**Hand-over after the customer visit: 16-port screened patch panel**

A cabling contractor fits out offices and small data rooms. He needs a 1U, 16-port, shielded Cat6 patch panel: building cables end at the back, and patch cords plug in at the front. We expect 20,000 a year. It is a middle-priced product, so cost matters, but it must pass as Cat6.

**Must fit**
- 19-inch rack to EIA-310, 1U: face 482.6 x 43.65 mm, fixing centres 465.1 x 31.75 mm, M6 screws, cage nuts in 9.5 mm square holes, 450 mm between posts.
- Screened RJ45 plugs to IEC 60603-7.
- Screened cables 6 to 7.5 mm across; solid copper 0.4 to 0.64 mm, cores 0.85 to 1.5 mm over the insulation.
- The rack's M6 earth point.

**Targets**
- At most 110 mm deep behind the face, without cables and earth lead; at most 1.8 kg.
- Cat6 to 250 MHz. Power over Ethernet, 90 W a port at 57 V.
- 750 matings a port; a latched plug holds against 50 N.
- Under 0.1 ohm from plug screen to rack earth.
- Dry indoor use, -40 to 70 °C.

**Handling**
- Installers wire it on a bench with their usual punch-down tool, which strikes with about 150 N. The wiring is covered in service.
- Sixteen cables hang on the back with 100 N, and may be pulled rearwards with 250 N in all.
- Someone will lean on the top with 100 N.

**Our side**
- We make connectors and rack hardware. Our moulds open in one line, without side cores, and our spot welders take straight electrodes only.
- Sockets and terminations should also serve a later 24-port 1U panel.

The designer's answer:

Sizes are in mm. Depth counts from the front of the face, height from its lower edge.

**What the brief comes down to**

- 16 ports with eight wires each make 128 separate circuits.
- 90 W at 57 V is 1.6 A. Four wires carry it out and four back, so each carries 0.4 A. I rate contacts at 0.5 A.
- The hard loads are the punch-down blow, the cables behind the ears, and the pull on the cables.

**Fitting 16 ports and 128 terminals into 1U**

1. **Two banks of eight ports.** Eight divides both 16 and 24, and three 127.6 wide banks take 383 of the 442 wide body. One 16-port bank would not serve 24 ports. Single jacks would mean 16 housings and 16 shields to place in each panel instead of two of each.

2. **A flat board, with terminals facing up.** Each port has two four-way blocks, one behind the other. An upright board with terminals facing the rear would suit wiring in the rack. But two 19 long blocks, one above the other, need 38, and only 37.6 lies between floor and cover. The flat board also passes the blow straight down to the floor.

3. **A raised cable shelf behind the board.** Its top is at 17, close to the wire slots' floor at 16.1, so wires run nearly level. The clamp screws end at 11.3. In a floor at the tray's level they would stick out below the panel. The shelf ends 98 behind the face.

**A case that carries the cables**

4. **Face and tray of 1.5 galvanised steel, spot welded.** These two weigh about 1 kg. In 2 mm sheet they would add 0.33 kg and take the panel to 1.88 kg, over the limit. The face's lower flange is 24 deep and the upper one 14.5, which leaves 9.5 where straight electrodes reach the lap.

5. **Ears.** Cables of 100 N at 98 and the panel's 15 N at about 50 give 10.6 N m. Over 31.75 that is 333 N, or 167 N on each lower screw. The ear bends over about 5, from the body to the screw head: 835 N mm on 18.6 x 1.5²/6 = 7.0 mm³ gives 120 MPa. Such sheet typically yields at 200 MPa or more. A 100 N hand on the cover's rear edge, 75 back, adds 7.5 N m while the cables hang: 18.1 N m in all, and 204 MPa by the same sum. At one end of the cover the hand could load the nearer ear almost alone: up to 5.3 + 7.5 = 12.8 N m there, or 288 MPa. Before release the face must therefore be of 2 mm sheet, with tray and jacks moved to suit. That brings the ear to about 115 MPa, or at most 162 with the hand at one end, and adds 0.13 kg.

6. **T fingers for cable ties.** Each port has its own at the rear edge, 8 wide at the neck and 12.5 at the head. The 250 N pull acts in the cables' middle, 18 above the floor: 4,500 N mm on 430 x 1.5²/6 = 161 mm³ gives 28 MPa in the riser.

7. **A sliding cover of 1 mm steel.** Its front edge slides under the upper flange, so only two screws at the rear are needed. A 14 deep rib stiffens that edge and stops against the weld tabs. A 100 N hand right behind the flange, 15 back, puts 84 on the rib: 84 x 433/4 = 9,100 N mm. With 25 of the top sheet the rib has about 54 mm³, so 168 MPa, still below yield.

**Keeping a plug's eight wires from talking to each other**

8. **Crossed contacts.** Contacts 1 and 2, 4 and 5, 7 and 8 change lanes just behind the hairpin, so the legs undo part of the crosstalk of plug and arms. The crossing legs stand 0.5 apart, face to face. Copper capacitors on the two-layer board, in two stages, are to cancel more; the program doesn't draw the board's copper.

9. **Contact springs of phosphor bronze, 0.5 x 0.4.** The crest stands at 7.5 above the board. A plug held against the socket's roof brings its blades to 6.65 to 6.91, so each arm bends 0.6 to 0.85. I estimate 1.05 to 1.5 N and at most 580 MPa, still to be tested. Gold covers ramp and crest.

10. **Three rows of tails.** In one row at 1.02 pitch, 0.9 holes would leave 0.12 of board between them. Three rows leave over 0.8.

11. **A carrier moulded round each port's contacts.** It slides into the housing from the rear, so the housing needs only cores from front and rear.

**Terminals that take every wire**

12. **Blades at 45° to the wire.** Set square across it, 4 wide blades would collide at 3.81 pitch. At 45° the 0.9 slot in 0.5 sheet leaves 0.9 x 0.707 - 0.5 x 0.707 = 0.28 for the wire. That is less than the thinnest copper, 0.4, and the slot is still wide enough to punch.

13. **A standoff beside every block.** Eight screws hold a board, each between two ports, 7.9 from their centrelines. The blow gives 150 x 7.9 = 1,190 N mm. On a 16 wide strip of 1.6 board (6.8 mm³) that is 175 MPa, about half of what FR-4 bears. A blow between two screws also bends the board lengthwise, so this is to be tested.

**An unbroken screen**

14. **Shield and clamps.** A 0.2 brass shield covers each bank, with two fingers a port pressing on the plug's shell. Its legs are soldered to the board's earth. Eight spring-steel clamps press the cable screens, folded back over the jackets, on the shelf, two cables to a clamp. From the board, earth runs through screws, standoffs and tray to an M4 stud and a 1.5 mm² lead. Powder is masked off on the standoffs, the stud and the shelf, at the cover's feet and dimples, and under the upper flange.

**How each piece is made**

- Face, tray, cover: stamped and bent in dies, which 20,000 a year justifies. The cover's front rib is folded last, on a brake. The sheets need bend reliefs and flat laps. Face and tray are powder coated after welding, the cover by itself.
- Shield, contacts, blades: stamped from strip and plated. The contacts' bends have an inner radius of three thicknesses.
- Clamps: blanked from spring strip, formed on a multi-slide, nickel plated and baked.
- Housings and carriers in glass-filled PBT, blocks in polycarbonate: two-part moulds, 0.5° draft on the housing and block.
- Boards: etched, drilled, plated, routed.
- Bought: standoffs, M4 stud, nut and lock washer, M3 screws, ring terminals, sleeves, M6 rack hardware.

**Order of assembly**

1. Press standoffs and stud into the tray; weld on the face, located by two 4 mm jig pins; mask and coat.
2. Mould the carriers round their contacts, push them into the housings, snap on the shields.
3. Press the blades into the blocks. Set jacks and blocks on the boards and solder.
4. Pass each board in over the shelf, lower it, slide it 2 forward into its window and screw it down.
5. Fit clamps, earth lead, cover and its two screws. Pack with the rack hardware.

**Check against the brief**

- Rack face and fixing centres: met, 482.6 x 43.65 and 465.1 x 31.75. Body between posts: met, 442 against 450.
- Depth: met, 98 against 110. Mass: met, about 1.55 kg, or 1.68 kg with the thicker face, against 1.8.
- RJ45 fit: 11.9 x 6.8 at the plug's stop, about 0.15 more at the mouth through draft; to be gauged.
- Cat6: **missed on my estimate.** Near-end crosstalk between pairs 3-6 and 4-5 comes to 45 dB at 250 MHz, where 46 is asked. Return loss of pair 7-8 comes to 23 dB at 100 MHz, where 24 is asked. The capacitors must be trimmed on a network analyser before the panel is sold as Cat6.
- Power over Ethernet: a contact's path is about 15 milliohm, so it makes under 5 mW at 0.5 A. Temperature rise to be tested.
- 750 matings: to be tested.
- 50 N on a latched plug: the two 2.5 pegs see 5 MPa in shear; the latch shoulders are to be tested.
- Wire range: the cores fit the 1.5 slot, and even the thinnest copper is wider than the blade gap; the blades' set with 0.64 copper is to be tested. Cable range: a clamp wing moves 0.4 to 2.2; its set with 7.5 cables is to be tested.
- Hanging cables, cable pull: met by the sums above, with 120 and 28 MPa where the sheet typically bears 200. Hand on the cover: **missed** at the ears while the cables hang, with 204 MPa, or up to 288 with the hand at one end, against a typical yield of 200. The cover itself holds on paper, but 168 MPa against a typical yield of 200 is a thin margin, so it is to be tested. Punch-down blow, and the usual tool's fit over the blocks: to be tested.
- Earth under 0.1 ohm: to be tested. The lead itself adds 0.012 ohm a metre.
- Rack's M6 earth point: the lead's ring fits, with a 6.4 hole. How long the lead must be is still to be asked of the buyer.
- -40 to 70 °C: to be tested. Dry indoor use: met, with galvanised steel and plated contacts.
- M6 fixing: the slots pass it, but the parts list holds only two rack screws, one cage nut and one cup washer. The pack must be completed for four slots.
- Shared with 24 ports: met, as three 134 wide boards take 402 of the 433 between the tray's walls. Moulds and electrodes: met, with no side cores and 9.5 free at the lap. Cost: not costed; parts and tools must be priced before release.

Trade-offs I accept: the case has no gaskets, so it isn't tight against radio waves or dust. Rewiring means taking the panel out of the rack.

Still open: a narrower telephone plug would overbend contacts 1 and 8. Either the housing gets a stop under their arms, or the buyer must be asked whether a warning will do.

design.py (build123d, millimetres) builds the pieces and their assembly, and ends with product, the parts list, where each made piece names the folder of its shop programs. Its other words: bodies: what moves as one, the first standing still; joins: how the copies of a body hold; joints: a tree, each at 0 in the pose drawn; after: joints that move first; stops: copies that meet at the end of a range; cables: drawn only; order: each copy with the way it comes from, and how far; show: about six seconds of the product at work; stands: false if it is held, hung or bolted down; mounted: what a wall, door or bench holds; comes_out: pulls right out; beside: lies by the product; carries: the load of its use; yearly: how many are made in a year; spec: the ratings, loads, sizes and flows of such a product; tools: tool points with their payload.

FILE: design.py
"""19-inch 1U shielded Cat6 patch panel with 16 ports."""
from math import asin, cos, degrees, radians, sin, sqrt, tan
from build123d import *

# Front panel: EIA-310 rack 19, 1U
FACE_W, FACE_H, FACE_T, EAR_R = 482.6, 43.65, 1.5, 3
RACK_X, RACK_Z, SLOT_L, SLOT_W = 465.1, 31.75, 11.5, 7.2
FLANGE_W, FLANGE_D = 442, 14.5
LAP_D = 24  # the lower flange reaches past the upper one, so that straight electrodes reach its spot welds
JIG_D, JIG_HOLES = 4, [(-190, 14), (190, 14)]  # the welding jig's pins pass through flange and tray
RELIEF_W, RELIEF_D = 2.5, 3.2  # bend reliefs reach just past the bend
BANK_X, WINDOW_W, WINDOW_H, WINDOW_Z = 104, 128.8, 14.4, 18.7

# Tray
TRAY_W, TRAY_T, TRAY_D = 436, 1.5, 98
TRAY_Y = FACE_T + 2 * TRAY_T  # front edge of floor and walls
RISER_Y, SHELF_Z = 70, 17
TAIL_Y, TAIL_Z, TAIL_TIP = 76, 34, 2.5  # the walls slope down beside the shelf
TAB_W, TAB_Z = 16, (8, 37)  # weld tabs behind the face
TIE_STEM, TIE_HEAD, TIE_NECK, TIE_BAR = 8, 12.5, 4, 3  # T fingers for cable ties
SHELF_Y, COLLAR_D, COLLAR_H = 82, 3, 1.3  # row of collars tapped M3
EARTH_X, STUD_D, STUD_L = -186, 4, 8
STANDOFF_D, STANDOFF_H = 4.2, 5

# Cover
COVER_T, COVER_D, LIP_H, LIP_GAP = 1, 75, 6, 0.8
DIMPLE_D, DIMPLE_H, DIMPLES = 3, 0.5, [(-73, 11), (73, 11)]  # they bear on bare zinc under the front panel's flange
COVER_W, COVER_Z = TRAY_W + 2 * (LIP_GAP + COVER_T), FACE_H - FACE_T - DIMPLE_H
WALL_Z, LIP_Y = COVER_Z - COVER_T, FLANGE_D + 0.5
BACK_W, CABLE_GAP, FOOT_W, MIDDLE_FOOT_W, FOOT_END = 430, 10, 16, 80, 88
COVER_Y, RIB_H = FACE_T + TRAY_T, 14  # the front edge is folded down for stiffness and stops against the weld tabs
FOOT_X, M3_CLEAR, FOOT_SLOT = (BACK_W - FOOT_W) / 2, 3.4, 4.6
OPENING_W, OPENING_X = (BACK_W - MIDDLE_FOOT_W) / 2 - FOOT_W, (BACK_W + MIDDLE_FOOT_W) / 4 - FOOT_W / 2

# Board; on it, x runs from the bank's middle, y from the jacks' face and z from the board's top
BOARD_W, BOARD_Y, BOARD_T = 134, (2, 65), 1.6
BOARD_Z, JACK_Y = FACE_T + STANDOFF_H + BOARD_T, 0.3
PORTS, PITCH = 8, 15.875
PORT_XS = [(i - (PORTS - 1) / 2) * PITCH for i in range(PORTS)]
BOARD_SCREWS = [(i * PITCH, y) for i in (-3, -1, 1, 3) for y in (27, 55)]  # one beside each punch-down block
SCREW_HOLE, PEG_HOLE, LEG_HOLE, BLADE_HOLE, PIN_HOLE = 3.2, 2.8, 1.4, 1.2, 0.9
TAIL_END = -BOARD_T - 1.5  # where all solder tails end

# Jack: IEC 60603-7 (RJ45), latch up
SOCKET_W, SOCKET_H, SOCKET_Z, SOCKET_D = 11.9, 6.8, 6, 8.9
SHOULDER_W, SHOULDER_Z, LATCH_W, LATCH_Z, CATCH_Y = 6.3, 14.5, 4.06, 16, 2.4
PIN_PITCH = 1.02
PIN_XS = {pin: (4.5 - pin) * PIN_PITCH for pin in range(1, 9)}
SHIELD_W, SHIELD_T, SHIELD_Z, SHIELD_PLAY = 127.6, 0.2, 3.9, 0.1
JACK_W, JACK_H, JACK_D, DRAFT = SHIELD_W - 2 * (SHIELD_T + SHIELD_PLAY), 17, 19.4, 0.5
PARTING_Y, PEG_D, PEG_X = 12, 2.5, 3 * PITCH
STEP_Y, WELL_W, WELL_Y, WELL_Z, NOSE_Z = 1.3, 9.5, 2.1, 0.9, 11.6  # rooms for the contacts and the plug's nose
COMB_Y, COMB_T, SILL_Z = 10.9, 0.8, 7.45  # the comb's back wall; at assembly the contacts' tips spring in under its sill
COMB_SLOT, TOOTH_H, CORE_W = 0.62, 0.8, 1.6  # the teeth are low ribs round that wall and under the roof, so that they fill
BARB_H, BARB_L, BARB_W, BARB_Z, BARB_PLAY = 0.6, 2.5, 3, 10, 0.3
FINGER_W, FINGER_L, FINGER_X, FINGER_ANGLE, FINGER_SLIT = 3, 5.3, 6.8, 81, 0.3  # a plug bends each finger by 0.3, with 1 N
RETURN_L, RETURN_ANGLE = 0.7, 30  # the finger's end turns away from the plug
FINGER_Z, SOCKET_TOP = SOCKET_Z + SOCKET_H / 2, SOCKET_Z + SOCKET_H
LEG_W, LEG_YS = 1, (4.5, 16.5)

# Contacts and their carrier
# The plug's blade rides on the flat crest. At crimp heights of 5.89 to 6.15 it bends the arm 0.6 to 0.85 further, with 1.05 to 1.5 N and 580 MPa at most.
CONTACT_W, CONTACT_T, CONTACT_R = 0.5, 0.4, 1.2
HAIRPIN_Y, RAMP, CREST_Y, CREST_Z = 2.6, 22, 7.3, 7.3
RAMP_Z = CREST_Z - (CREST_Y - HAIRPIN_Y) * tan(radians(RAMP))
TOE_Y, TOE_L, TOE_ANGLE = 9, 1.7, 40  # its tip stays between the comb's teeth over the whole stroke
TIP_Y, TIP_Z = TOE_Y + TOE_L * cos(radians(TOE_ANGLE)), CREST_Z + TOE_L * sin(radians(TOE_ANGLE))
COMB_Z = TIP_Z + CONTACT_T / 2 * cos(radians(TOE_ANGLE))
SHORT_PRELOAD, STRAIGHT_PRELOAD, LONG_PRELOAD = 2, 1.5, 1  # each hairpin is so many degrees more open than it sits, so the toe presses on the comb's roof
# Pins 1 and 2, 4 and 5, 7 and 8 cross over just behind the hairpin, so that the legs undo the crosstalk of the arms.
CROSS_YS = (4.2, 5.8)
SHORT, STRAIGHT, LONG = (PIN_PITCH, 1.75, 14.8), (0, 2.2, 16.2), (-PIN_PITCH, 2.65, 17.6)  # step to the side, height of the leg, row of the tail
CONTACTS = {"Short contact": ((2, 5, 8), SHORT), "Straight contact": ((3, 6), STRAIGHT), "Long contact": ((1, 4, 7), LONG)}
TAILS = {pin: (PIN_XS[pin] + step, row) for pins, (step, _, row) in CONTACTS.values() for pin in pins}
CARRIER_W, CARRIER_H, CARRIER_Y = 9.2, 4, 12.5
GROOVE_W, RAIL_H, RAIL_Z = 11.4, 1.6, STRAIGHT[1]
BITE = 0.1  # barbs on carriers and blades are this much wider than their seats

# Punch-down blocks and blades
WAY, BLOCK_L, BLOCK_W, BLOCK_H, BLOCK_FLOOR = 3.81, 19, 6, 13.5, 2
BLOCK_YS, PAIR_GAP = (32, 52.5), 4.8
WAYS = [(side * (PAIR_GAP / 2 + i * WAY), -45 * side) for side, i in ((-1, 1), (-1, 0), (1, 0), (1, 1))]  # the two pairs stand crosswise
WIRE_SLOT, WIRE_Z, LEAD_IN, POCKET_W = 1.5, 8, 1, 1.2  # for cores of 0.85 to 1.5 over the insulation
GRIP_GAP, GRIP_T = 0.7, 0.6  # thin ribs at both ends of a slot bite the insulation and keep the wire in
BLADE_W, BLADE_T, BLADE_H = 4, 0.5, 11.5
BLADE_SLOT, BLADE_SLOT_Z, MOUTH_W, MOUTH_D = 0.9, 4, 2.6, 1.3  # at 45 degrees the slot leaves 0.28 for copper of 0.4 to 0.64
SEAT_W, SEAT_FUNNEL, TAIL_W = 1.4, 0.45, 0.8

# Screen clamps of spring strip
# Each wing springs by itself and presses a cable of 6 to 7.5 into the corner between its upright and the shelf, with 6 to 40 N.
CLAMP_W, CLAMP_T, CLAMP_R, UPRIGHT_X, FREE_D, WING_L = 12, 0.3, 1.2, 4.6, 5.7, 10.5  # the wings slope at 45 degrees; FREE_D: the cable that just touches them
PEAK_Z = FREE_D * (1 + sqrt(0.5)) + CLAMP_T * (0.5 + sqrt(0.5))

# Earth lead and rack hardware
WIRE_D, LUG_T, LUG_NECK, BARREL_D, SLEEVE_L = 2.8, 0.8, 8, 3.6, 14
LOCK_T, EARTH_NUT = 0.9, (7, 3.2)
RACK_SCREW_L, HEAD_D, HEAD_H = 16, 13, 3.4
CAGE_W, CAGE_H, CAGE_T, NUT_H, SQUARE_HOLE = 11.5, 8.5, 0.5, 4, 9.5
CUP_D, CUP_H = 15, 3.5

BANKS = (-BANK_X, BANK_X)
STANDOFFS = [(bank + x, JACK_Y + y) for bank in BANKS for x, y in BOARD_SCREWS]
CLAMP_XS = [bank + x + PITCH / 2 for bank in BANKS for x in PORT_XS[::2]]
NOTCH_XS = [bank + (i - PORTS / 2) * PITCH for bank in BANKS for i in range(PORTS + 1)]
COLLAR_XS = [*CLAMP_XS, -FOOT_X, FOOT_X]
FLOOR_END, SHELF_W = RISER_Y - TRAY_T, TRAY_W - 4 * TRAY_T
ROOT_Z, UNDER_SHELF = FACE_T + 2 * TRAY_T, SHELF_Z - TRAY_T

# Outlines that the dies share; a third number is a corner's radius
WALL = [(FLOOR_END, ROOT_Z), (TAIL_Y, UNDER_SHELF, 3), (TRAY_D, UNDER_SHELF, 1.5), (TRAY_D, UNDER_SHELF + TAIL_TIP, 1.5),
        (TAIL_Y, TAIL_Z, 3), (COVER_D - 2 * COVER_T, WALL_Z, 1.5), (TRAY_Y, WALL_Z), (TRAY_Y, ROOT_Z)]
NOTCH = [((PITCH - TIE_STEM) / 2, TRAY_D - TIE_BAR - TIE_NECK, 1), ((PITCH - TIE_STEM) / 2, TRAY_D - TIE_BAR, 1),
         ((PITCH - TIE_HEAD) / 2, TRAY_D - TIE_BAR, 1), ((PITCH - TIE_HEAD) / 2, TRAY_D, 1), (PITCH / 4, TRAY_D), (PITCH / 4, TRAY_D + 2)]
PORT = [(SOCKET_W / 2 + SHIELD_PLAY, SOCKET_Z - SHIELD_PLAY), (SOCKET_W / 2 + SHIELD_PLAY, SOCKET_TOP + SHIELD_PLAY),
        (SHOULDER_W / 2 + SHIELD_PLAY, SOCKET_TOP + SHIELD_PLAY), (SHOULDER_W / 2 + SHIELD_PLAY, SHOULDER_Z),
        (LATCH_W / 2 + SHIELD_PLAY, SHOULDER_Z), (LATCH_W / 2 + SHIELD_PLAY, LATCH_Z)]
WING = [(2 * SHIELD_T, SHIELD_Z), (BOARD_Y[0], SHIELD_Z), (BOARD_Y[0], 0),
        *[(y + side * LEG_W / 2, z) for y in LEG_YS for side, z in ((-1, 0), (-1, TAIL_END), (1, TAIL_END), (1, 0))],
        (JACK_D, 0), (JACK_D, JACK_H - SHIELD_T), (2 * SHIELD_T, JACK_H - SHIELD_T)]
TOOTH = [(-1.4, 1.2), (-TOOTH_H, 0.25), (-TOOTH_H, -0.25), (-0.25, -TOOTH_H), (COMB_T, -TOOTH_H), (COMB_T, 1.2)]  # from the sill's front edge
BLADE = [(TAIL_W / 4, TAIL_END), (TAIL_W / 2, TAIL_END + 0.5), (TAIL_W / 2, 0),
         *[((SEAT_W + side * BITE) / 2, z) for side, z in ((1, 0.7), (-2, 0.8), (1, 1.4), (-2, 1.5), (-2, BLOCK_FLOOR))],
         (BLADE_W / 2, BLOCK_FLOOR), (BLADE_W / 2, BLADE_H), (MOUTH_W / 2, BLADE_H), (BLADE_SLOT / 2, BLADE_H - MOUTH_D), (BLADE_SLOT / 2, BLADE_SLOT_Z)]
ON_BASE = (Align.CENTER, Align.MIN)


def mirrored(half):
    """A whole outline from its right half."""
    return [*half, *[(-x, *rest) for x, *rest in reversed(half)]]


def rounded(points):
    """A polygon whose corners take their radii."""
    with BuildSketch() as shape:
        Polygon(*[p[:2] for p in points], align=None)
        for x, y, radius in [p for p in points if len(p) == 3]:
            fillet(shape.vertices().sort_by_distance((x, y, 0))[0], radius)
    return shape.sketch


def folded(points, t, radius=None):
    """Section of a sheet along its middle line, bent at an inner radius of one thickness unless another is given."""
    with BuildSketch() as section:
        with BuildLine():
            FilletPolyline(*points, radius=(radius or t) + t / 2)
        trace(line_width=t)
    return section.sketch


def across(y):
    """A sketch plane in x and z at this depth; it extrudes toward the front."""
    return Plane.XZ.offset(-y)


def make_front_panel():
    t = FACE_T
    with BuildPart() as panel:
        with BuildSketch(Plane.XZ):
            with Locations((0, FACE_H / 2)):
                RectangleRounded(FACE_W, FACE_H, EAR_R)
                with GridLocations(RACK_X, RACK_Z, 2, 2):
                    SlotOverall(SLOT_L, SLOT_W, mode=Mode.SUBTRACT)
                with GridLocations(FLANGE_W + RELIEF_W, FACE_H, 2, 2):
                    SlotOverall(2 * RELIEF_D, RELIEF_W, rotation=90, mode=Mode.SUBTRACT)
                Rectangle(FLANGE_W, FACE_H, mode=Mode.SUBTRACT)
        extrude(amount=-t)
        with BuildSketch(Plane.YZ):
            add(folded([(LAP_D, t / 2), (t / 2, t / 2), (t / 2, FACE_H - t / 2), (FLANGE_D, FACE_H - t / 2)], t))
        extrude(amount=FLANGE_W / 2, both=True)
        with BuildSketch(Plane.XZ):
            with Locations(*[(x, WINDOW_Z) for x in BANKS]):
                RectangleRounded(WINDOW_W, WINDOW_H, 0.5)
        extrude(amount=-t, mode=Mode.SUBTRACT)
        with Locations(*[(x, y, t / 2) for x, y in JIG_HOLES]):
            Cylinder(JIG_D / 2, t, mode=Mode.SUBTRACT)
    return panel.part


def make_tray():
    t, floor, side = TRAY_T, FACE_T + TRAY_T / 2, (TRAY_W - TRAY_T) / 2
    with BuildPart() as tray:
        with BuildSketch(across(FLOOR_END)):  # the right wall's root
            add(folded([(0, floor), (side, floor), (side, TAB_Z[0])], t))
        extrude(amount=FLOOR_END - TRAY_Y)
        with BuildSketch(Plane.YZ.offset(TRAY_W / 2)):
            add(rounded(WALL))
        extrude(amount=-t)
        with BuildSketch(Plane.XY.offset(TAB_Z[0])):
            add(folded([(side, TRAY_Y + t), (side, FACE_T + t / 2), (TRAY_W / 2 - TAB_W, FACE_T + t / 2)], t))
        extrude(amount=TAB_Z[1] - TAB_Z[0])
        mirror(about=Plane.YZ)
        with BuildSketch(Plane.YZ):  # riser and cable shelf
            add(folded([(FLOOR_END - t, floor), (RISER_Y + t / 2, floor), (RISER_Y + t / 2, SHELF_Z - t / 2), (TRAY_D, SHELF_Z - t / 2)], t))
        extrude(amount=SHELF_W / 2, both=True)
        with BuildSketch(Plane.XY.offset(SHELF_Z)):  # notches that leave a T finger for each port
            with Locations(*[(x, 0) for x in NOTCH_XS]):
                add(rounded(mirrored(NOTCH)))
        extrude(amount=-t, mode=Mode.SUBTRACT)
        with Locations(*[(x, SHELF_Y, SHELF_Z - (t + COLLAR_H) / 2) for x in COLLAR_XS]):
            Cylinder((COLLAR_D + t) / 2, t + COLLAR_H)
            Cylinder(COLLAR_D / 2, t + COLLAR_H, mode=Mode.SUBTRACT)
        with Locations((EARTH_X, SHELF_Y, SHELF_Z - t / 2)):
            Cylinder(STUD_D / 2, t, mode=Mode.SUBTRACT)
        with Locations(*[(x, y, floor) for x, y in STANDOFFS]):
            Cylinder(STANDOFF_D / 2, t, mode=Mode.SUBTRACT)
        with Locations(*[(x, y, floor) for x, y in JIG_HOLES]):
            Cylinder(JIG_D / 2, t, mode=Mode.SUBTRACT)
    return tray.part


def make_cover():
    t, top, side, back = COVER_T, COVER_Z - COVER_T / 2, (COVER_W - COVER_T) / 2, COVER_D - COVER_T / 2
    with BuildPart() as cover:
        with BuildSketch(across(COVER_D - 2 * t)):  # top, with lips outside the tray's walls
            add(folded(mirrored([(side, COVER_Z - LIP_H), (side, top)]), t))
        extrude(amount=COVER_D - 2 * t - LIP_Y)
        with BuildSketch(Plane.XY.offset(WALL_Z)):  # tongue under the front panel's flange
            with Locations((0, COVER_Y + 2 * t)):
                Rectangle(COVER_W - 4 * t, LIP_Y - COVER_Y - 2 * t, align=ON_BASE)
        extrude(amount=t)
        with BuildSketch(Plane.YZ):  # front rib
            add(folded([(COVER_Y + t / 2, COVER_Z - RIB_H), (COVER_Y + t / 2, top), (LIP_Y, top)], t))
        extrude(amount=BACK_W / 2, both=True)
        with BuildSketch(Plane.YZ):  # back, with a foot at each end and one between the banks
            add(folded([(COVER_D - 3 * t, top), (back, top), (back, SHELF_Z + t / 2), (FOOT_END, SHELF_Z + t / 2)], t))
        extrude(amount=BACK_W / 2, both=True)
        with BuildSketch(across(FOOT_END)):  # a way in for each bank's cables
            with Locations((-OPENING_X, SHELF_Z), (OPENING_X, SHELF_Z)):
                RectangleRounded(OPENING_W, 2 * CABLE_GAP, 2)
        extrude(amount=FOOT_END - RISER_Y, mode=Mode.SUBTRACT)
        with BuildSketch(Plane.XY.offset(SHELF_Z)):
            with Locations((-FOOT_X, SHELF_Y), (FOOT_X, SHELF_Y)):
                SlotOverall(FOOT_SLOT, M3_CLEAR, rotation=90)
        extrude(amount=t, mode=Mode.SUBTRACT)
        for z, mode in ((COVER_Z, Mode.ADD), (WALL_Z, Mode.SUBTRACT)):
            with Locations(*[(x, y, z + DIMPLE_H / 2) for x, y in DIMPLES]):
                Cone(DIMPLE_D / 2 + DIMPLE_H, DIMPLE_D / 2, DIMPLE_H, mode=mode)
    return cover.part


def make_board():
    holes = [(SCREW_HOLE, BOARD_SCREWS), (PEG_HOLE, [(x, PARTING_Y) for x in (-PEG_X, PEG_X)]),
             (LEG_HOLE, [(side * (SHIELD_W - SHIELD_T) / 2, y) for side in (-1, 1) for y in LEG_YS]),
             (PIN_HOLE, [(port + x, y) for port in PORT_XS for x, y in TAILS.values()]),
             (BLADE_HOLE, [(port, block + y) for port in PORT_XS for block in BLOCK_YS for y, _ in WAYS])]
    with BuildPart() as board:
        with BuildSketch():
            with Locations((0, BOARD_Y[0])):
                Rectangle(BOARD_W, BOARD_Y[1] - BOARD_Y[0], align=ON_BASE)
            for d, places in holes:
                with Locations(*places):
                    Circle(d / 2, mode=Mode.SUBTRACT)
        extrude(amount=BOARD_T)
    return board.part


def drafted(rooms):
    """Rooms (width, bottom, top, y at the wide end, y at the narrow end) as one drafted solid."""
    with BuildPart() as core:
        for width, bottom, top, wide, narrow in rooms:
            with BuildSketch(across(wide)):
                with Locations((0, bottom)):
                    Rectangle(width, top - bottom, align=ON_BASE)
            extrude(amount=wide - narrow, taper=DRAFT)
    return core.part


def socket_room():
    """What opens to the front of a port: the plug's room, the latch slots, the room before the comb, the recesses for the shield's fingers."""
    grow, recess = 2 * SOCKET_D * tan(radians(DRAFT)), FINGER_W / 2 + 2 * SHIELD_PLAY
    return drafted([(SOCKET_W + grow, SOCKET_Z - grow / 2, SOCKET_TOP + grow / 2, 0, SOCKET_D),
                    (SHOULDER_W, FINGER_Z, SHOULDER_Z, 0, CATCH_Y), (LATCH_W, FINGER_Z, LATCH_Z, 0, CATCH_Y), (WELL_W, SOCKET_Z, COMB_Z + TIP_Y * tan(radians(DRAFT)), 0, COMB_Y),
                    (2 * FINGER_X, FINGER_Z - recess, FINGER_Z + recess, 0, FINGER_L + 2)])


def rear_room():
    """What opens to the rear of a port: latch room, contact well, the carrier's seat and the room over it."""
    with BuildPart() as room:
        add(drafted([(SHOULDER_W + 0.3, NOSE_Z, LATCH_Z + 0.1, JACK_D, CATCH_Y), (WELL_W, WELL_Z, SILL_Z + 0.07, JACK_D, WELL_Y),
                     (WELL_W, -1, CARRIER_H, JACK_D, CARRIER_Y), (SOCKET_W, SOCKET_Z, LATCH_Z, JACK_D, COMB_Y + COMB_T),
                     (SOCKET_W, COMB_Z + 1, LATCH_Z, JACK_D, SOCKET_D + 1.3), (SOCKET_W, SOCKET_TOP + 1, LATCH_Z + 0.1, JACK_D, CATCH_Y)]))
        with Locations((0, (CARRIER_Y + JACK_D) / 2, RAIL_Z)):
            Box(GROOVE_W, JACK_D - CARRIER_Y, RAIL_H)
    return room.part


def divider_room():
    """Hollow in the wall between two ports."""
    return drafted([(CORE_W, WELL_Z, LATCH_Z - 0.3, JACK_D, FINGER_L + 3), (CORE_W + 1, WELL_Z, SOCKET_Z - 1, JACK_D, CATCH_Y + 1)])

def make_jack_housing():
    with BuildPart() as comb:
        with BuildSketch(Plane.YZ):
            with Locations((COMB_Y, SILL_Z)):
                Polygon(*TOOTH, align=None)
        extrude(amount=WELL_W / 2, both=True)
        with Locations(*[(x, COMB_Y, SILL_Z) for x in PIN_XS.values()]):
            Box(COMB_SLOT, 4, 4, mode=Mode.SUBTRACT)
    with BuildPart() as housing:
        add(drafted([(JACK_W, 0, JACK_H, PARTING_Y, SHIELD_T), (JACK_W, 0, JACK_H, PARTING_Y, JACK_D)]))
        chamfer(housing.faces().sort_by(Axis.Y)[0].edges(), SHIELD_T)
        Box(SHIELD_W, 2 * STEP_Y, 2 * SHIELD_Z, mode=Mode.SUBTRACT)  # the nose steps up into the panel's window
        with BuildSketch(Plane.XY.offset(BARB_Z)):  # barbs for the shield
            Polygon(*mirrored([(JACK_W / 2 - 0.1, PARTING_Y - BARB_L), (JACK_W / 2 + BARB_H, PARTING_Y)]), align=None)
        extrude(amount=BARB_W / 2, both=True)
        with Locations(*[(x, PARTING_Y, 0) for x in (-PEG_X, PEG_X)]):
            Cylinder(PEG_D / 2, 2 * (BOARD_T + 0.8))
        with Locations(*[(x, 0) for x in PORT_XS]):
            add(socket_room(), mode=Mode.SUBTRACT)
            add(rear_room(), mode=Mode.SUBTRACT)
        with Locations(*[(x + PITCH / 2, 0) for x in PORT_XS[:-1]]):
            add(divider_room(), mode=Mode.SUBTRACT)
        with Locations(*[(x, 0) for x in PORT_XS]):
            add(comb.part)
    return housing.part


def make_shield():
    t, side = SHIELD_T, (SHIELD_W - SHIELD_T) / 2
    with BuildPart() as finger:  # presses on the side of the plug's shell
        with BuildSketch(Plane.XY.offset(FINGER_Z)):
            with BuildLine():
                root = Line((FINGER_X + FINGER_SLIT, t / 2), (FINGER_X, t / 2))
                knee = JernArc(root @ 1, root % 1, 1.5 * t, -FINGER_ANGLE)
                leaf = PolarLine(knee @ 1, FINGER_L, direction=knee % 1)
                crest = JernArc(leaf @ 1, leaf % 1, 1.5 * t, -RETURN_ANGLE)
                PolarLine(crest @ 1, RETURN_L, direction=crest % 1)
            trace(line_width=t)
        extrude(amount=FINGER_W / 2, both=True)
        mirror(about=Plane.YZ)
    with BuildPart() as shield:
        with BuildSketch(Plane.YZ.offset(SHIELD_W / 2)):  # end wings with solder legs and a window for the barb
            Polygon(*WING, align=None)
            with Locations((PARTING_Y - BARB_L / 2, BARB_Z)):
                Rectangle(BARB_L + 2 * BARB_PLAY, BARB_W + 2 * BARB_PLAY, mode=Mode.SUBTRACT)
        extrude(amount=-t)
        mirror(about=Plane.YZ)
        with BuildSketch(Plane.XY.offset(SHIELD_Z)):
            add(folded(mirrored([(side, 3 * t), (side, t / 2)]), t))
        extrude(amount=JACK_H - t - SHIELD_Z)
        with BuildSketch(Plane.YZ):  # roof
            add(folded([(t / 2, SHIELD_Z), (t / 2, JACK_H + t / 2), (JACK_D, JACK_H + t / 2)], t))
        extrude(amount=SHIELD_W / 2 - 2 * t, both=True)
        with BuildSketch(across(t)):
            with Locations(*[(x, 0) for x in PORT_XS]):
                Polygon(*mirrored(PORT), align=None)
            with Locations(*[(x, FINGER_Z) for x in PORT_XS]):
                Rectangle(2 * (FINGER_X + t), FINGER_W + 2 * FINGER_SLIT)
        extrude(amount=t, mode=Mode.SUBTRACT)
        with Locations(*[(x, 0) for x in PORT_XS]):
            add(finger.part)
    return shield.part


def leg_edge(step, side):
    """The right (side 1) or left edge of a contact's step across its partner, which keeps the contact's width."""
    half, mitre = side * CONTACT_W / 2, side * step / 14
    return [(half, CROSS_YS[0] - mitre), (step + half, CROSS_YS[1] - mitre)]


def make_contact(step, leg_z, row_y):
    front, rear, half = HAIRPIN_Y + CONTACT_R + 0.7 * CONTACT_T, CARRIER_Y, CONTACT_W / 2
    with BuildPart() as contact:
        with BuildSketch(Plane.YZ):  # hairpin, ramp, crest and toe
            add(folded([(front, leg_z), (HAIRPIN_Y, leg_z), (HAIRPIN_Y, RAMP_Z), (CREST_Y, CREST_Z), (TOE_Y, CREST_Z), (TIP_Y, TIP_Z)], CONTACT_T, CONTACT_R))
        extrude(amount=half, both=True)
        with BuildSketch(Plane.XY.offset(leg_z)):  # leg
            Polygon((half, front), *leg_edge(step, 1), (step + half, rear), (step - half, rear), *reversed(leg_edge(step, -1)), (-half, front), align=None)
        extrude(amount=CONTACT_T / 2, both=True)
        with BuildSketch(Plane.YZ.offset(step)):  # knee and tail
            add(folded([(rear, leg_z), (row_y, leg_z), (row_y, TAIL_END)], CONTACT_T, CONTACT_R))
        extrude(amount=half, both=True)
    return contact.part


def make_short_contact():
    return make_contact(*SHORT)


def make_straight_contact():
    return make_contact(*STRAIGHT)


def make_long_contact():
    return make_contact(*LONG)


def contact_set():
    """A port's eight contacts, as they lie in the carrier's mould."""
    return [Pos(PIN_XS[pin], 0) * make_contact(*sizes) for pins, sizes in CONTACTS.values() for pin in pins]


def make_carrier():
    contacts = contact_set()
    with BuildPart() as carrier:
        with BuildSketch(across(JACK_D)):
            Rectangle(CARRIER_W, CARRIER_H, align=ON_BASE)
        extrude(amount=JACK_D - CARRIER_Y)
        with BuildSketch(Plane.XY.offset(RAIL_Z)):  # barbed rails for the housing's grooves
            Polygon(*mirrored([((GROOVE_W + side * BITE) / 2, CARRIER_Y + y) for side, y in ((-4, 0), (1, 2), (1, 2.5), (-4, 2.6), (1, 4.5), (1, 5), (-4, 5.1), (-4, JACK_D - CARRIER_Y))]), align=None)
        extrude(amount=RAIL_H / 2, both=True)
        add(contacts, mode=Mode.SUBTRACT)
    return carrier.part


def make_block():
    with BuildPart() as block:
        with BuildSketch():
            RectangleRounded(BLOCK_W, BLOCK_L, 0.5)
        extrude(amount=BLOCK_H, taper=DRAFT)
        with BuildSketch(Plane.YZ):  # gaps between the ribs, with a lead-in
            with Locations(*[(y, 0) for y, _ in WAYS]):
                Polygon(*mirrored([(GRIP_GAP / 2 - 0.02, WIRE_Z), (GRIP_GAP / 2 + 0.02, BLOCK_H - 2 * LEAD_IN), (GRIP_GAP / 2 + LEAD_IN, BLOCK_H)]), align=None)
        extrude(amount=BLOCK_W, both=True, mode=Mode.SUBTRACT)
        with BuildSketch(Plane.XY.offset(WIRE_Z)):  # wire slots
            with Locations(*[(0, y) for y, _ in WAYS]):
                Rectangle(BLOCK_W - 2 * (GRIP_T + 0.1), WIRE_SLOT)
        extrude(amount=BLOCK_H, taper=-DRAFT, mode=Mode.SUBTRACT)
        ways = [Location((0, y), angle) for y, angle in WAYS]
        with BuildSketch(Plane.XY.offset(BLOCK_FLOOR)):  # pockets, in which the tines can spread
            with Locations(*ways):
                Rectangle(BLADE_W + 0.2, POCKET_W)
        extrude(amount=BLOCK_H, taper=-DRAFT, mode=Mode.SUBTRACT)
        with BuildSketch():  # seats in which the blades' barbs bite
            with Locations(*ways):
                Rectangle(SEAT_W, BLADE_T)
        extrude(amount=BLOCK_FLOOR, mode=Mode.SUBTRACT)
        with BuildSketch(Plane.XY.offset(BLOCK_FLOOR - SEAT_FUNNEL)):  # funnels that lead the tails in
            with Locations(*ways):
                Rectangle(SEAT_W, BLADE_T)
        extrude(amount=SEAT_FUNNEL, taper=-35, mode=Mode.SUBTRACT)
    return block.part


def make_blade():
    with BuildPart() as blade:
        with BuildSketch(Plane.XZ):
            Polygon(*mirrored(BLADE), align=None)
        extrude(amount=BLADE_T / 2, both=True)
    return blade.part


def make_clamp():
    t, reach = CLAMP_T, WING_L * sqrt(0.5)
    with BuildPart() as clamp:
        with BuildSketch(Plane.XZ):
            add(folded(mirrored([(UPRIGHT_X + reach, PEAK_Z - reach), (UPRIGHT_X, PEAK_Z), (UPRIGHT_X, t / 2)]), t, CLAMP_R))
        extrude(amount=CLAMP_W / 2, both=True)
        Hole(M3_CLEAR / 2)
    return clamp.part


def make_screw(d, length, head_d, head_h, rim):
    """Cross-recessed screw with a domed head."""
    with BuildPart() as screw:
        with BuildSketch(Plane.XZ):
            with BuildLine():
                Polyline((0, head_h), (0, -length), (0.4 * d, -length), (d / 2, 0.1 * d - length), (d / 2, 0), (head_d / 2, 0), (head_d / 2, rim))
                TangentArc((0, head_h), (head_d / 2, rim), tangent=(1, 0))
            make_face()
        revolve(axis=Axis.Z)
        for plane in (Plane.XZ, Plane.YZ):
            with BuildSketch(plane):
                Polygon(*mirrored([(0.15 * d, 0.2 * head_h), (0.55 * d, head_h)]), align=None)
            extrude(amount=0.09 * d, both=True, mode=Mode.SUBTRACT)
    return screw.part


def make_ring(outer, bore, height):
    with BuildPart() as ring:
        with BuildSketch():
            Circle(outer / 2)
            Circle(bore / 2, mode=Mode.SUBTRACT)
        extrude(amount=height)
    return ring.part


def make_earth_stud():
    with BuildPart() as stud:
        Cylinder(STUD_D / 2, STUD_L, align=(Align.CENTER, Align.CENTER, Align.MIN))
        chamfer(stud.edges().sort_by(Axis.Z)[-1], 0.45)
    return stud.part


def make_earth_nut():
    with BuildPart() as nut:
        with BuildSketch():
            RegularPolygon(EARTH_NUT[0] / 2, 6, major_radius=False)
            Circle(STUD_D / 2, mode=Mode.SUBTRACT)
        extrude(amount=EARTH_NUT[1])
    return nut.part


def make_lug(outer, bore):
    """Crimp ring terminal; the wire leaves along +x."""
    with BuildPart() as lug:
        with BuildSketch():
            Circle(outer / 2)
            Polygon((0, -outer / 2), (LUG_NECK, -1.4), (LUG_NECK, 1.4), (0, outer / 2), align=None)
            Circle(bore / 2, mode=Mode.SUBTRACT)
        extrude(amount=LUG_T)
        with Locations(Location((LUG_NECK - 1, 0, BARREL_D / 2 + 0.4), (0, 90, 0))):
            add(make_ring(BARREL_D, 2, 6))
    return lug.part


def make_sleeve():
    """Heat-shrink sleeve over a terminal's barrel and the wire."""
    with BuildPart() as sleeve:
        with BuildSketch():
            Polygon((0, BARREL_D / 2), (5, BARREL_D / 2), (7, WIRE_D / 2), (SLEEVE_L, WIRE_D / 2), (SLEEVE_L, WIRE_D / 2 + 0.4),
                    (7, WIRE_D / 2 + 0.4), (5, BARREL_D / 2 + 0.4), (0, BARREL_D / 2 + 0.4), align=None)
        revolve(axis=Axis.X)
    return sleeve.part


def make_cage():
    """Spring cage of the cage nut, for a square hole of 9.5; it stands on its hooks."""
    t, side, top = CAGE_T, (CAGE_W - CAGE_T) / 2, CAGE_H - CAGE_T / 2
    under, hook = top - NUT_H - t, (SQUARE_HOLE - t) / 2 - 0.5
    with BuildPart() as cage:
        with BuildSketch(Plane.XZ):
            add(folded(mirrored([(side + 0.8, t / 2), (hook, t / 2), (hook, under - 1.2), (side, under - 0.2), (side, top)]), t))
        extrude(amount=CAGE_W / 2, both=True)
        with BuildSketch(Plane.YZ):  # tabs that keep the nut in
            add(folded(mirrored([(side + 1.2, top - 2.5), (side + 1.2, top)]), t))
        extrude(amount=2.5, both=True)
        Hole(3.5)
    return cage.part


def make_square_nut():
    with BuildPart() as nut:
        with BuildSketch():
            Rectangle(CAGE_W - 4 * CAGE_T, CAGE_W - 2 * CAGE_T)
            Circle(3, mode=Mode.SUBTRACT)
        extrude(amount=NUT_H)
    return nut.part


def make_cup_washer():
    with BuildPart() as washer:
        Cylinder(CUP_D / 2, CUP_H, align=(Align.CENTER, Align.CENTER, Align.MIN))
        with Locations((0, 0, CUP_H)):
            CounterBoreHole(3.2, HEAD_D / 2 + 0.1, 2)
    return washer.part


# Where things stand
ON_BOARDS = [Pos(x, JACK_Y, BOARD_Z) for x in BANKS]
AT_PORTS = [board * Pos(x, 0) for board in ON_BOARDS for x in PORT_XS]
AT_PINS = {name: [port * Pos(PIN_XS[pin], 0) for port in AT_PORTS for pin in pins] for name, (pins, _) in CONTACTS.items()}
AT_BLOCKS = [port * Pos(0, y) for port in AT_PORTS for y in BLOCK_YS]
EARTH_LUG = Location((EARTH_X, SHELF_Y, SHELF_Z), 40)
RACK_LUG = Location((-15, 46, 57), 147) * Rot(0, 15, 0) * Rot(-25, 0, 0)
ON_BARREL = Pos(LUG_NECK, 0, BARREL_D / 2 + 0.4)
LEAN = degrees(asin((HEAD_D - 6) / 2 / RACK_SCREW_L))
RACK_SCREWS = [Location((x, y, HEAD_D / 2 * cos(radians(LEAN))), -61) * Rot(0, 90 - LEAN, 0) for x, y in ((-85.5, -78), (-70.5, -72.5))]
CAGE_NUT = Location((-49.5, -65.5, 0), -68)

if __name__ == "__main__":
    board, housing, shield, carrier = make_board(), make_jack_housing(), make_shield(), make_carrier()
    short, straight, long = make_short_contact(), make_straight_contact(), make_long_contact()
    block, blade, clamp = make_block(), make_blade(), make_clamp()
    m3, rack_screw = make_screw(3, 6, 5.6, 2.4, 1.1), make_screw(6, RACK_SCREW_L, HEAD_D, HEAD_H, 0.9)
    standoff, sleeve, cover_screw = make_ring(STANDOFF_D, 3, STANDOFF_H), make_sleeve(), make_screw(3, 5, 5.6, 2.4, 1.1)
    assembly = Compound(children=[
        Pos() * make_front_panel(),  # Front panel-1
        Pos() * make_tray(),  # Tray-1
        Pos() * make_cover(),  # Cover-1
        *[Pos(x, SHELF_Y, SHELF_Z + COVER_T) * cover_screw for x in (-FOOT_X, FOOT_X)],  # Cover screw
        *[Pos(x, y, FACE_T) * standoff for x, y in STANDOFFS],  # Standoff
        *[Pos(x, y, BOARD_Z) * m3 for x, y in STANDOFFS],  # Board screw
        *[place * Pos(0, 0, -BOARD_T) * board for place in ON_BOARDS],  # Board
        *[place * housing for place in ON_BOARDS],  # Jack housing
        *[place * shield for place in ON_BOARDS],  # Jack shield
        *[place * carrier for place in AT_PORTS],  # Contact carrier
        *[place * short for place in AT_PINS["Short contact"]],  # Short contact
        *[place * straight for place in AT_PINS["Straight contact"]],  # Straight contact
        *[place * long for place in AT_PINS["Long contact"]],  # Long contact
        *[place * block for place in AT_BLOCKS],  # Terminal block
        *[place * Location((0, y), angle) * blade for place in AT_BLOCKS for y, angle in WAYS],  # IDC contact
        *[Pos(x, SHELF_Y, SHELF_Z) * clamp for x in CLAMP_XS],  # Screen clamp
        *[Pos(x, SHELF_Y, SHELF_Z + CLAMP_T) * m3 for x in CLAMP_XS],  # Clamp screw
        EARTH_LUG * Pos(0, 0, -TRAY_T) * make_earth_stud(),  # Earth stud-1
        EARTH_LUG * make_lug(8, 4.3),  # Earth terminal-1
        EARTH_LUG * Pos(0, 0, LUG_T) * make_ring(7.6, 4.1, LOCK_T),  # Lock washer-1
        EARTH_LUG * Pos(0, 0, LUG_T + LOCK_T) * make_earth_nut(),  # Earth nut-1
        RACK_LUG * make_lug(11, 6.4),  # Rack terminal-1
        *[place * ON_BARREL * sleeve for place in (EARTH_LUG, RACK_LUG)],  # Sleeve
        *[place * rack_screw for place in RACK_SCREWS],  # Rack screw
        CAGE_NUT * make_cage(),  # Nut cage-1
        CAGE_NUT * Pos(0, 0, CAGE_H - CAGE_T - NUT_H) * make_square_nut(),  # Square nut-1
        Pos(-64, -87) * make_cup_washer(),  # Cup washer-1
    ])


def copies(name, count, first=0):
    return [f"{name}-{first + i + 1}" for i in range(count)]


def contacts_of(port):
    return [contact for name, (pins, _) in CONTACTS.items() for contact in copies(name, len(pins), len(pins) * port)]


def board_steps(n):
    """Jack and blocks are built aside, set on board n and soldered."""
    ports, blocks = range(PORTS * n, PORTS * (n + 1)), range(2 * PORTS * n, 2 * PORTS * (n + 1))
    return [*[{"group": f"insert {p}", "steps": [{"put": contacts_of(p)}, {"put": [f"Contact carrier-{p + 1}"], **DOWN}]} for p in ports],
            {"group": f"jack {n}", "steps": [{"put": [f"Jack housing-{n + 1}"]},
                                             *[{"put": [f"@insert {p}"], "from": [0, 1, 0], "travel": 20} for p in ports],
                                             {"put": [f"Jack shield-{n + 1}"], "from": [0, -1, 0], "travel": 20}]},
            *[{"group": f"block {b}", "steps": [{"put": [f"Terminal block-{b + 1}"]}, {"put": copies("IDC contact", 4, 4 * b), **DOWN}]} for b in blocks],
            {"group": f"board {n}", "steps": [{"put": [f"Board-{n + 1}"]}, {"put": [f"@jack {n}"], **DOWN}, *[{"put": [f"@block {b}"], **DOWN} for b in blocks]]},
            {"put": [f"@board {n}"], "path": [[0, 2, 0], [0, 0, 14], [0, TRAY_D, 0]]}]


def wire_end(lug, way):
    """Where the earth wire enters a terminal's barrel, and its direction there."""
    plane = Plane(lug * ON_BARREL)
    return [list(plane.origin), list(way * plane.x_dir)]


UNDONE = 60 * 360
CLINCHED = [*copies("Standoff", len(STANDOFFS)), "Earth stud-1"]
DOWN = {"from": [0, 0, 1], "travel": 45}
STEEL = {"material": "galvanised steel DX51D", "finish": "#2c2e2f paint"}
SPRING = {"material": "phosphor bronze", "finish": "gold", "flexible": True}  # spring temper; gold on ramp and crest, tin on the tail
M3 = {"bought": "ISO7045 M3x6"}
CAGE_NUT_M6 = {"bought": "cage nut M6 for a 9.5 square hole", "material": "steel", "finish": "zinc steel"}
product = {
    "name": "19-inch 1U shielded Cat6 patch panel, 16 ports",
    "yearly": 20000,
    "pieces": {
        "Front panel": {"folder": "front_panel", **STEEL},
        "Tray": {"folder": "tray", **STEEL},
        "Cover": {"folder": "cover", **STEEL},
        "Board": {"folder": "board", "material": "FR4", "finish": "green plastic"},
        "Jack housing": {"folder": "jack_housing", "material": "PBT-GF30 V0", "finish": "black plastic"},
        "Jack shield": {"folder": "shield", "material": "brass C260", "finish": "nickel"},
        "Contact carrier": {"folder": "carrier", "material": "PBT-GF30 V0", "finish": "black plastic"},
        "Short contact": {"folder": "short_contact", **SPRING},
        "Straight contact": {"folder": "straight_contact", **SPRING},
        "Long contact": {"folder": "long_contact", **SPRING},
        "Terminal block": {"folder": "block", "material": "PC V0", "finish": "white plastic"},
        "IDC contact": {"folder": "blade", "material": "phosphor bronze", "finish": "tin"},
        "Screen clamp": {"folder": "clamp", "material": "spring steel", "finish": "nickel"},
        "Standoff": {"bought": "STANDOFF M3x5"},
        "Board screw": M3, "Clamp screw": M3, "Cover screw": {"bought": "ISO7045 M3x5"},
        "Earth stud": {"bought": "STUD M4x8"}, "Earth nut": {"bought": "ISO4032 M4"},
        "Lock washer": {"bought": "spring lock washer M4, DIN 127 B, 4.1 x 7.6 x 0.9", "material": "spring steel", "finish": "zinc steel", "grams": 0.2},
        "Earth terminal": {"bought": "crimp ring terminal M4, 1.5 mm2", "material": "copper, tinned", "finish": "tin", "grams": 0.7},
        "Rack terminal": {"bought": "crimp ring terminal M6, 1.5 mm2", "material": "copper, tinned", "finish": "tin", "grams": 0.9},
        "Sleeve": {"bought": "heat-shrink sleeve 4.8 x 14", "material": "polyolefin", "finish": "black plastic", "grams": 0.1},
        "Rack screw": {"bought": "truss head rack screw M6 x 16, cross recess", "material": "steel", "finish": "zinc steel", "grams": 5},
        "Nut cage": {**CAGE_NUT_M6, "grams": 1.3},
        "Square nut": {**CAGE_NUT_M6, "grams": 2.3},
        "Cup washer": {"bought": "cup washer M6, nylon", "material": "nylon", "finish": "black plastic", "grams": 0.3},
    },
    "joins": [
        ["Tray-1", "Front panel-1", "weld"],  # spot welds 40 apart along the floor's lap, and two through each tab
        *[[clinched, "Tray-1", "press"] for clinched in CLINCHED],
        *[[f"Jack shield-{n}", f"{other}-{n}", how] for n in (1, 2) for other, how in (("Jack housing", "snap"), ("Board", "solder"))],
        *[[f"Contact carrier-{p + 1}", f"Jack housing-{p // PORTS + 1}", "press"] for p in range(2 * PORTS)],
        *[[f"Contact carrier-{p + 1}", contact, "overmould"] for p in range(2 * PORTS) for contact in contacts_of(p)],
        *[[contact, f"Board-{p // PORTS + 1}", "solder"] for p in range(2 * PORTS) for contact in contacts_of(p)],
        *[[blade, other, how] for b in range(len(AT_BLOCKS)) for blade in copies("IDC contact", 4, 4 * b)
          for other, how in ((f"Terminal block-{b + 1}", "press"), (f"Board-{b // (2 * PORTS) + 1}", "solder"))],
        ["Sleeve-1", "Earth terminal-1", "crimp"], ["Sleeve-2", "Rack terminal-1", "crimp"],  # shrunk on with heat
    ],
    "bodies": {"case": [], "left screw": ["Cover screw-1"], "right screw": ["Cover screw-2"], "cover": ["Cover-1"]},

    "joints": [
        *[{"name": name, "type": "screw", "on": "case", "moves": name, "at": [x, SHELF_Y, SHELF_Z], "axis": [0, 0, 1], "pitch": 0.5,
           "range": [0, UNDONE], "comes_out": True} for name, x in (("left screw", -FOOT_X), ("right screw", FOOT_X))],
        {"name": "cover", "type": "slide", "on": "case", "moves": "cover", "at": [0, COVER_D / 2, WALL_Z], "axis": [0, 1, 0], "range": [0, COVER_D],
         "comes_out": True, "after": {"left screw": UNDONE, "right screw": UNDONE}},
    ],
    "stops": [{"joint": "cover", "at": 0, "between": ["Cover-1", "Tray-1"]}],
    "show": [{"move": {"left screw": UNDONE, "right screw": UNDONE}, "seconds": 1.5}, {"move": {"cover": COVER_D}, "seconds": 2},
             {"move": {"cover": 0}, "seconds": 1.5}, {"move": {"left screw": 0, "right screw": 0}, "seconds": 1}],
    "cables": [{"d": WIRE_D, "finish": "#4fa847 plastic", "through": [
        ["case", *wire_end(EARTH_LUG, 1)], ["case", [-162, 101, 16], [1, 0.3, -0.8]], ["case", [-125, 103, 6], [1, 0, 0]],
        ["cover", [-73, 95, 26], [1, -0.7, 0.8]], ["cover", [-50, 77, 44], [1, -0.9, 0.7]], ["case", *wire_end(RACK_LUG, -1)]]}],
    "order": [
        {"put": ["Tray-1"]},
        {"put": CLINCHED, "from": [0, 0, -1], "travel": 10},
        {"put": ["Front panel-1"], "from": [0, -1, 0], "travel": 20},
        *board_steps(0), *board_steps(1),
        {"put": copies("Board screw", len(STANDOFFS)), **DOWN},
        {"put": copies("Screen clamp", PORTS), **DOWN},
        {"put": copies("Clamp screw", PORTS), **DOWN},
        {"group": "earth lead", "steps": [{"put": ["Earth terminal-1", "Rack terminal-1"]},
                                          {"put": ["Sleeve-1"], "from": wire_end(EARTH_LUG, 1)[1], "travel": 10},
                                          {"put": ["Sleeve-2"], "from": wire_end(RACK_LUG, 1)[1], "travel": 10}]},
        {"put": ["@earth lead"], **DOWN}, {"put": ["Lock washer-1"], **DOWN}, {"put": ["Earth nut-1"], **DOWN},
        {"put": ["Cover-1"], "from": [0, 1, 0], "travel": TRAY_D},
        {"put": copies("Cover screw", 2), **DOWN},
        {"put": ["Nut cage-1", "Square nut-1"], **DOWN},
        {"put": ["Rack screw-1", "Rack screw-2", "Cup washer-1"], **DOWN},
    ],
    "beside": ["Rack screw-1", "Rack screw-2", "Nut cage-1", "Square nut-1", "Cup washer-1"],
    "stands": False, "mounted": ["Front panel-1"],
    "carries": [{"on": ["Tray-1"], "newtons": 100}],  # sixteen hanging cables and a tug on them
    "spec": {"size": [FACE_W, None, None], "grams": 1550, "volts": 57,
             "amps": {f"{name}-1": 0.5 for name in (*CONTACTS, "IDC contact")},  # power over Ethernet, in each wire
             "loads": [{"on": "Tray-1", "newtons": 250, "way": [0, 1, 0]},  # pull on the tied cables
                       {"on": "Cover-1", "newtons": 100, "way": [0, 0, -1]},  # a hand that leans on it
                       {"on": "Terminal block-1", "newtons": 150, "way": [0, 0, -1]},  # the punch-down tool, at the board's free end
                       {"on": "Jack housing-1", "newtons": 50, "way": [0, -1, 0]}],  # pull on a latched plug
             "mates": [["Front panel-1", "rack 19 1U"], ["Jack housing-1", "RJ45 jack"]],
             "swap": {"pull": [0, -1, 0], "grip": "Front panel-1", "tools": True, "undo": copies("Rack screw", 2)}},
}
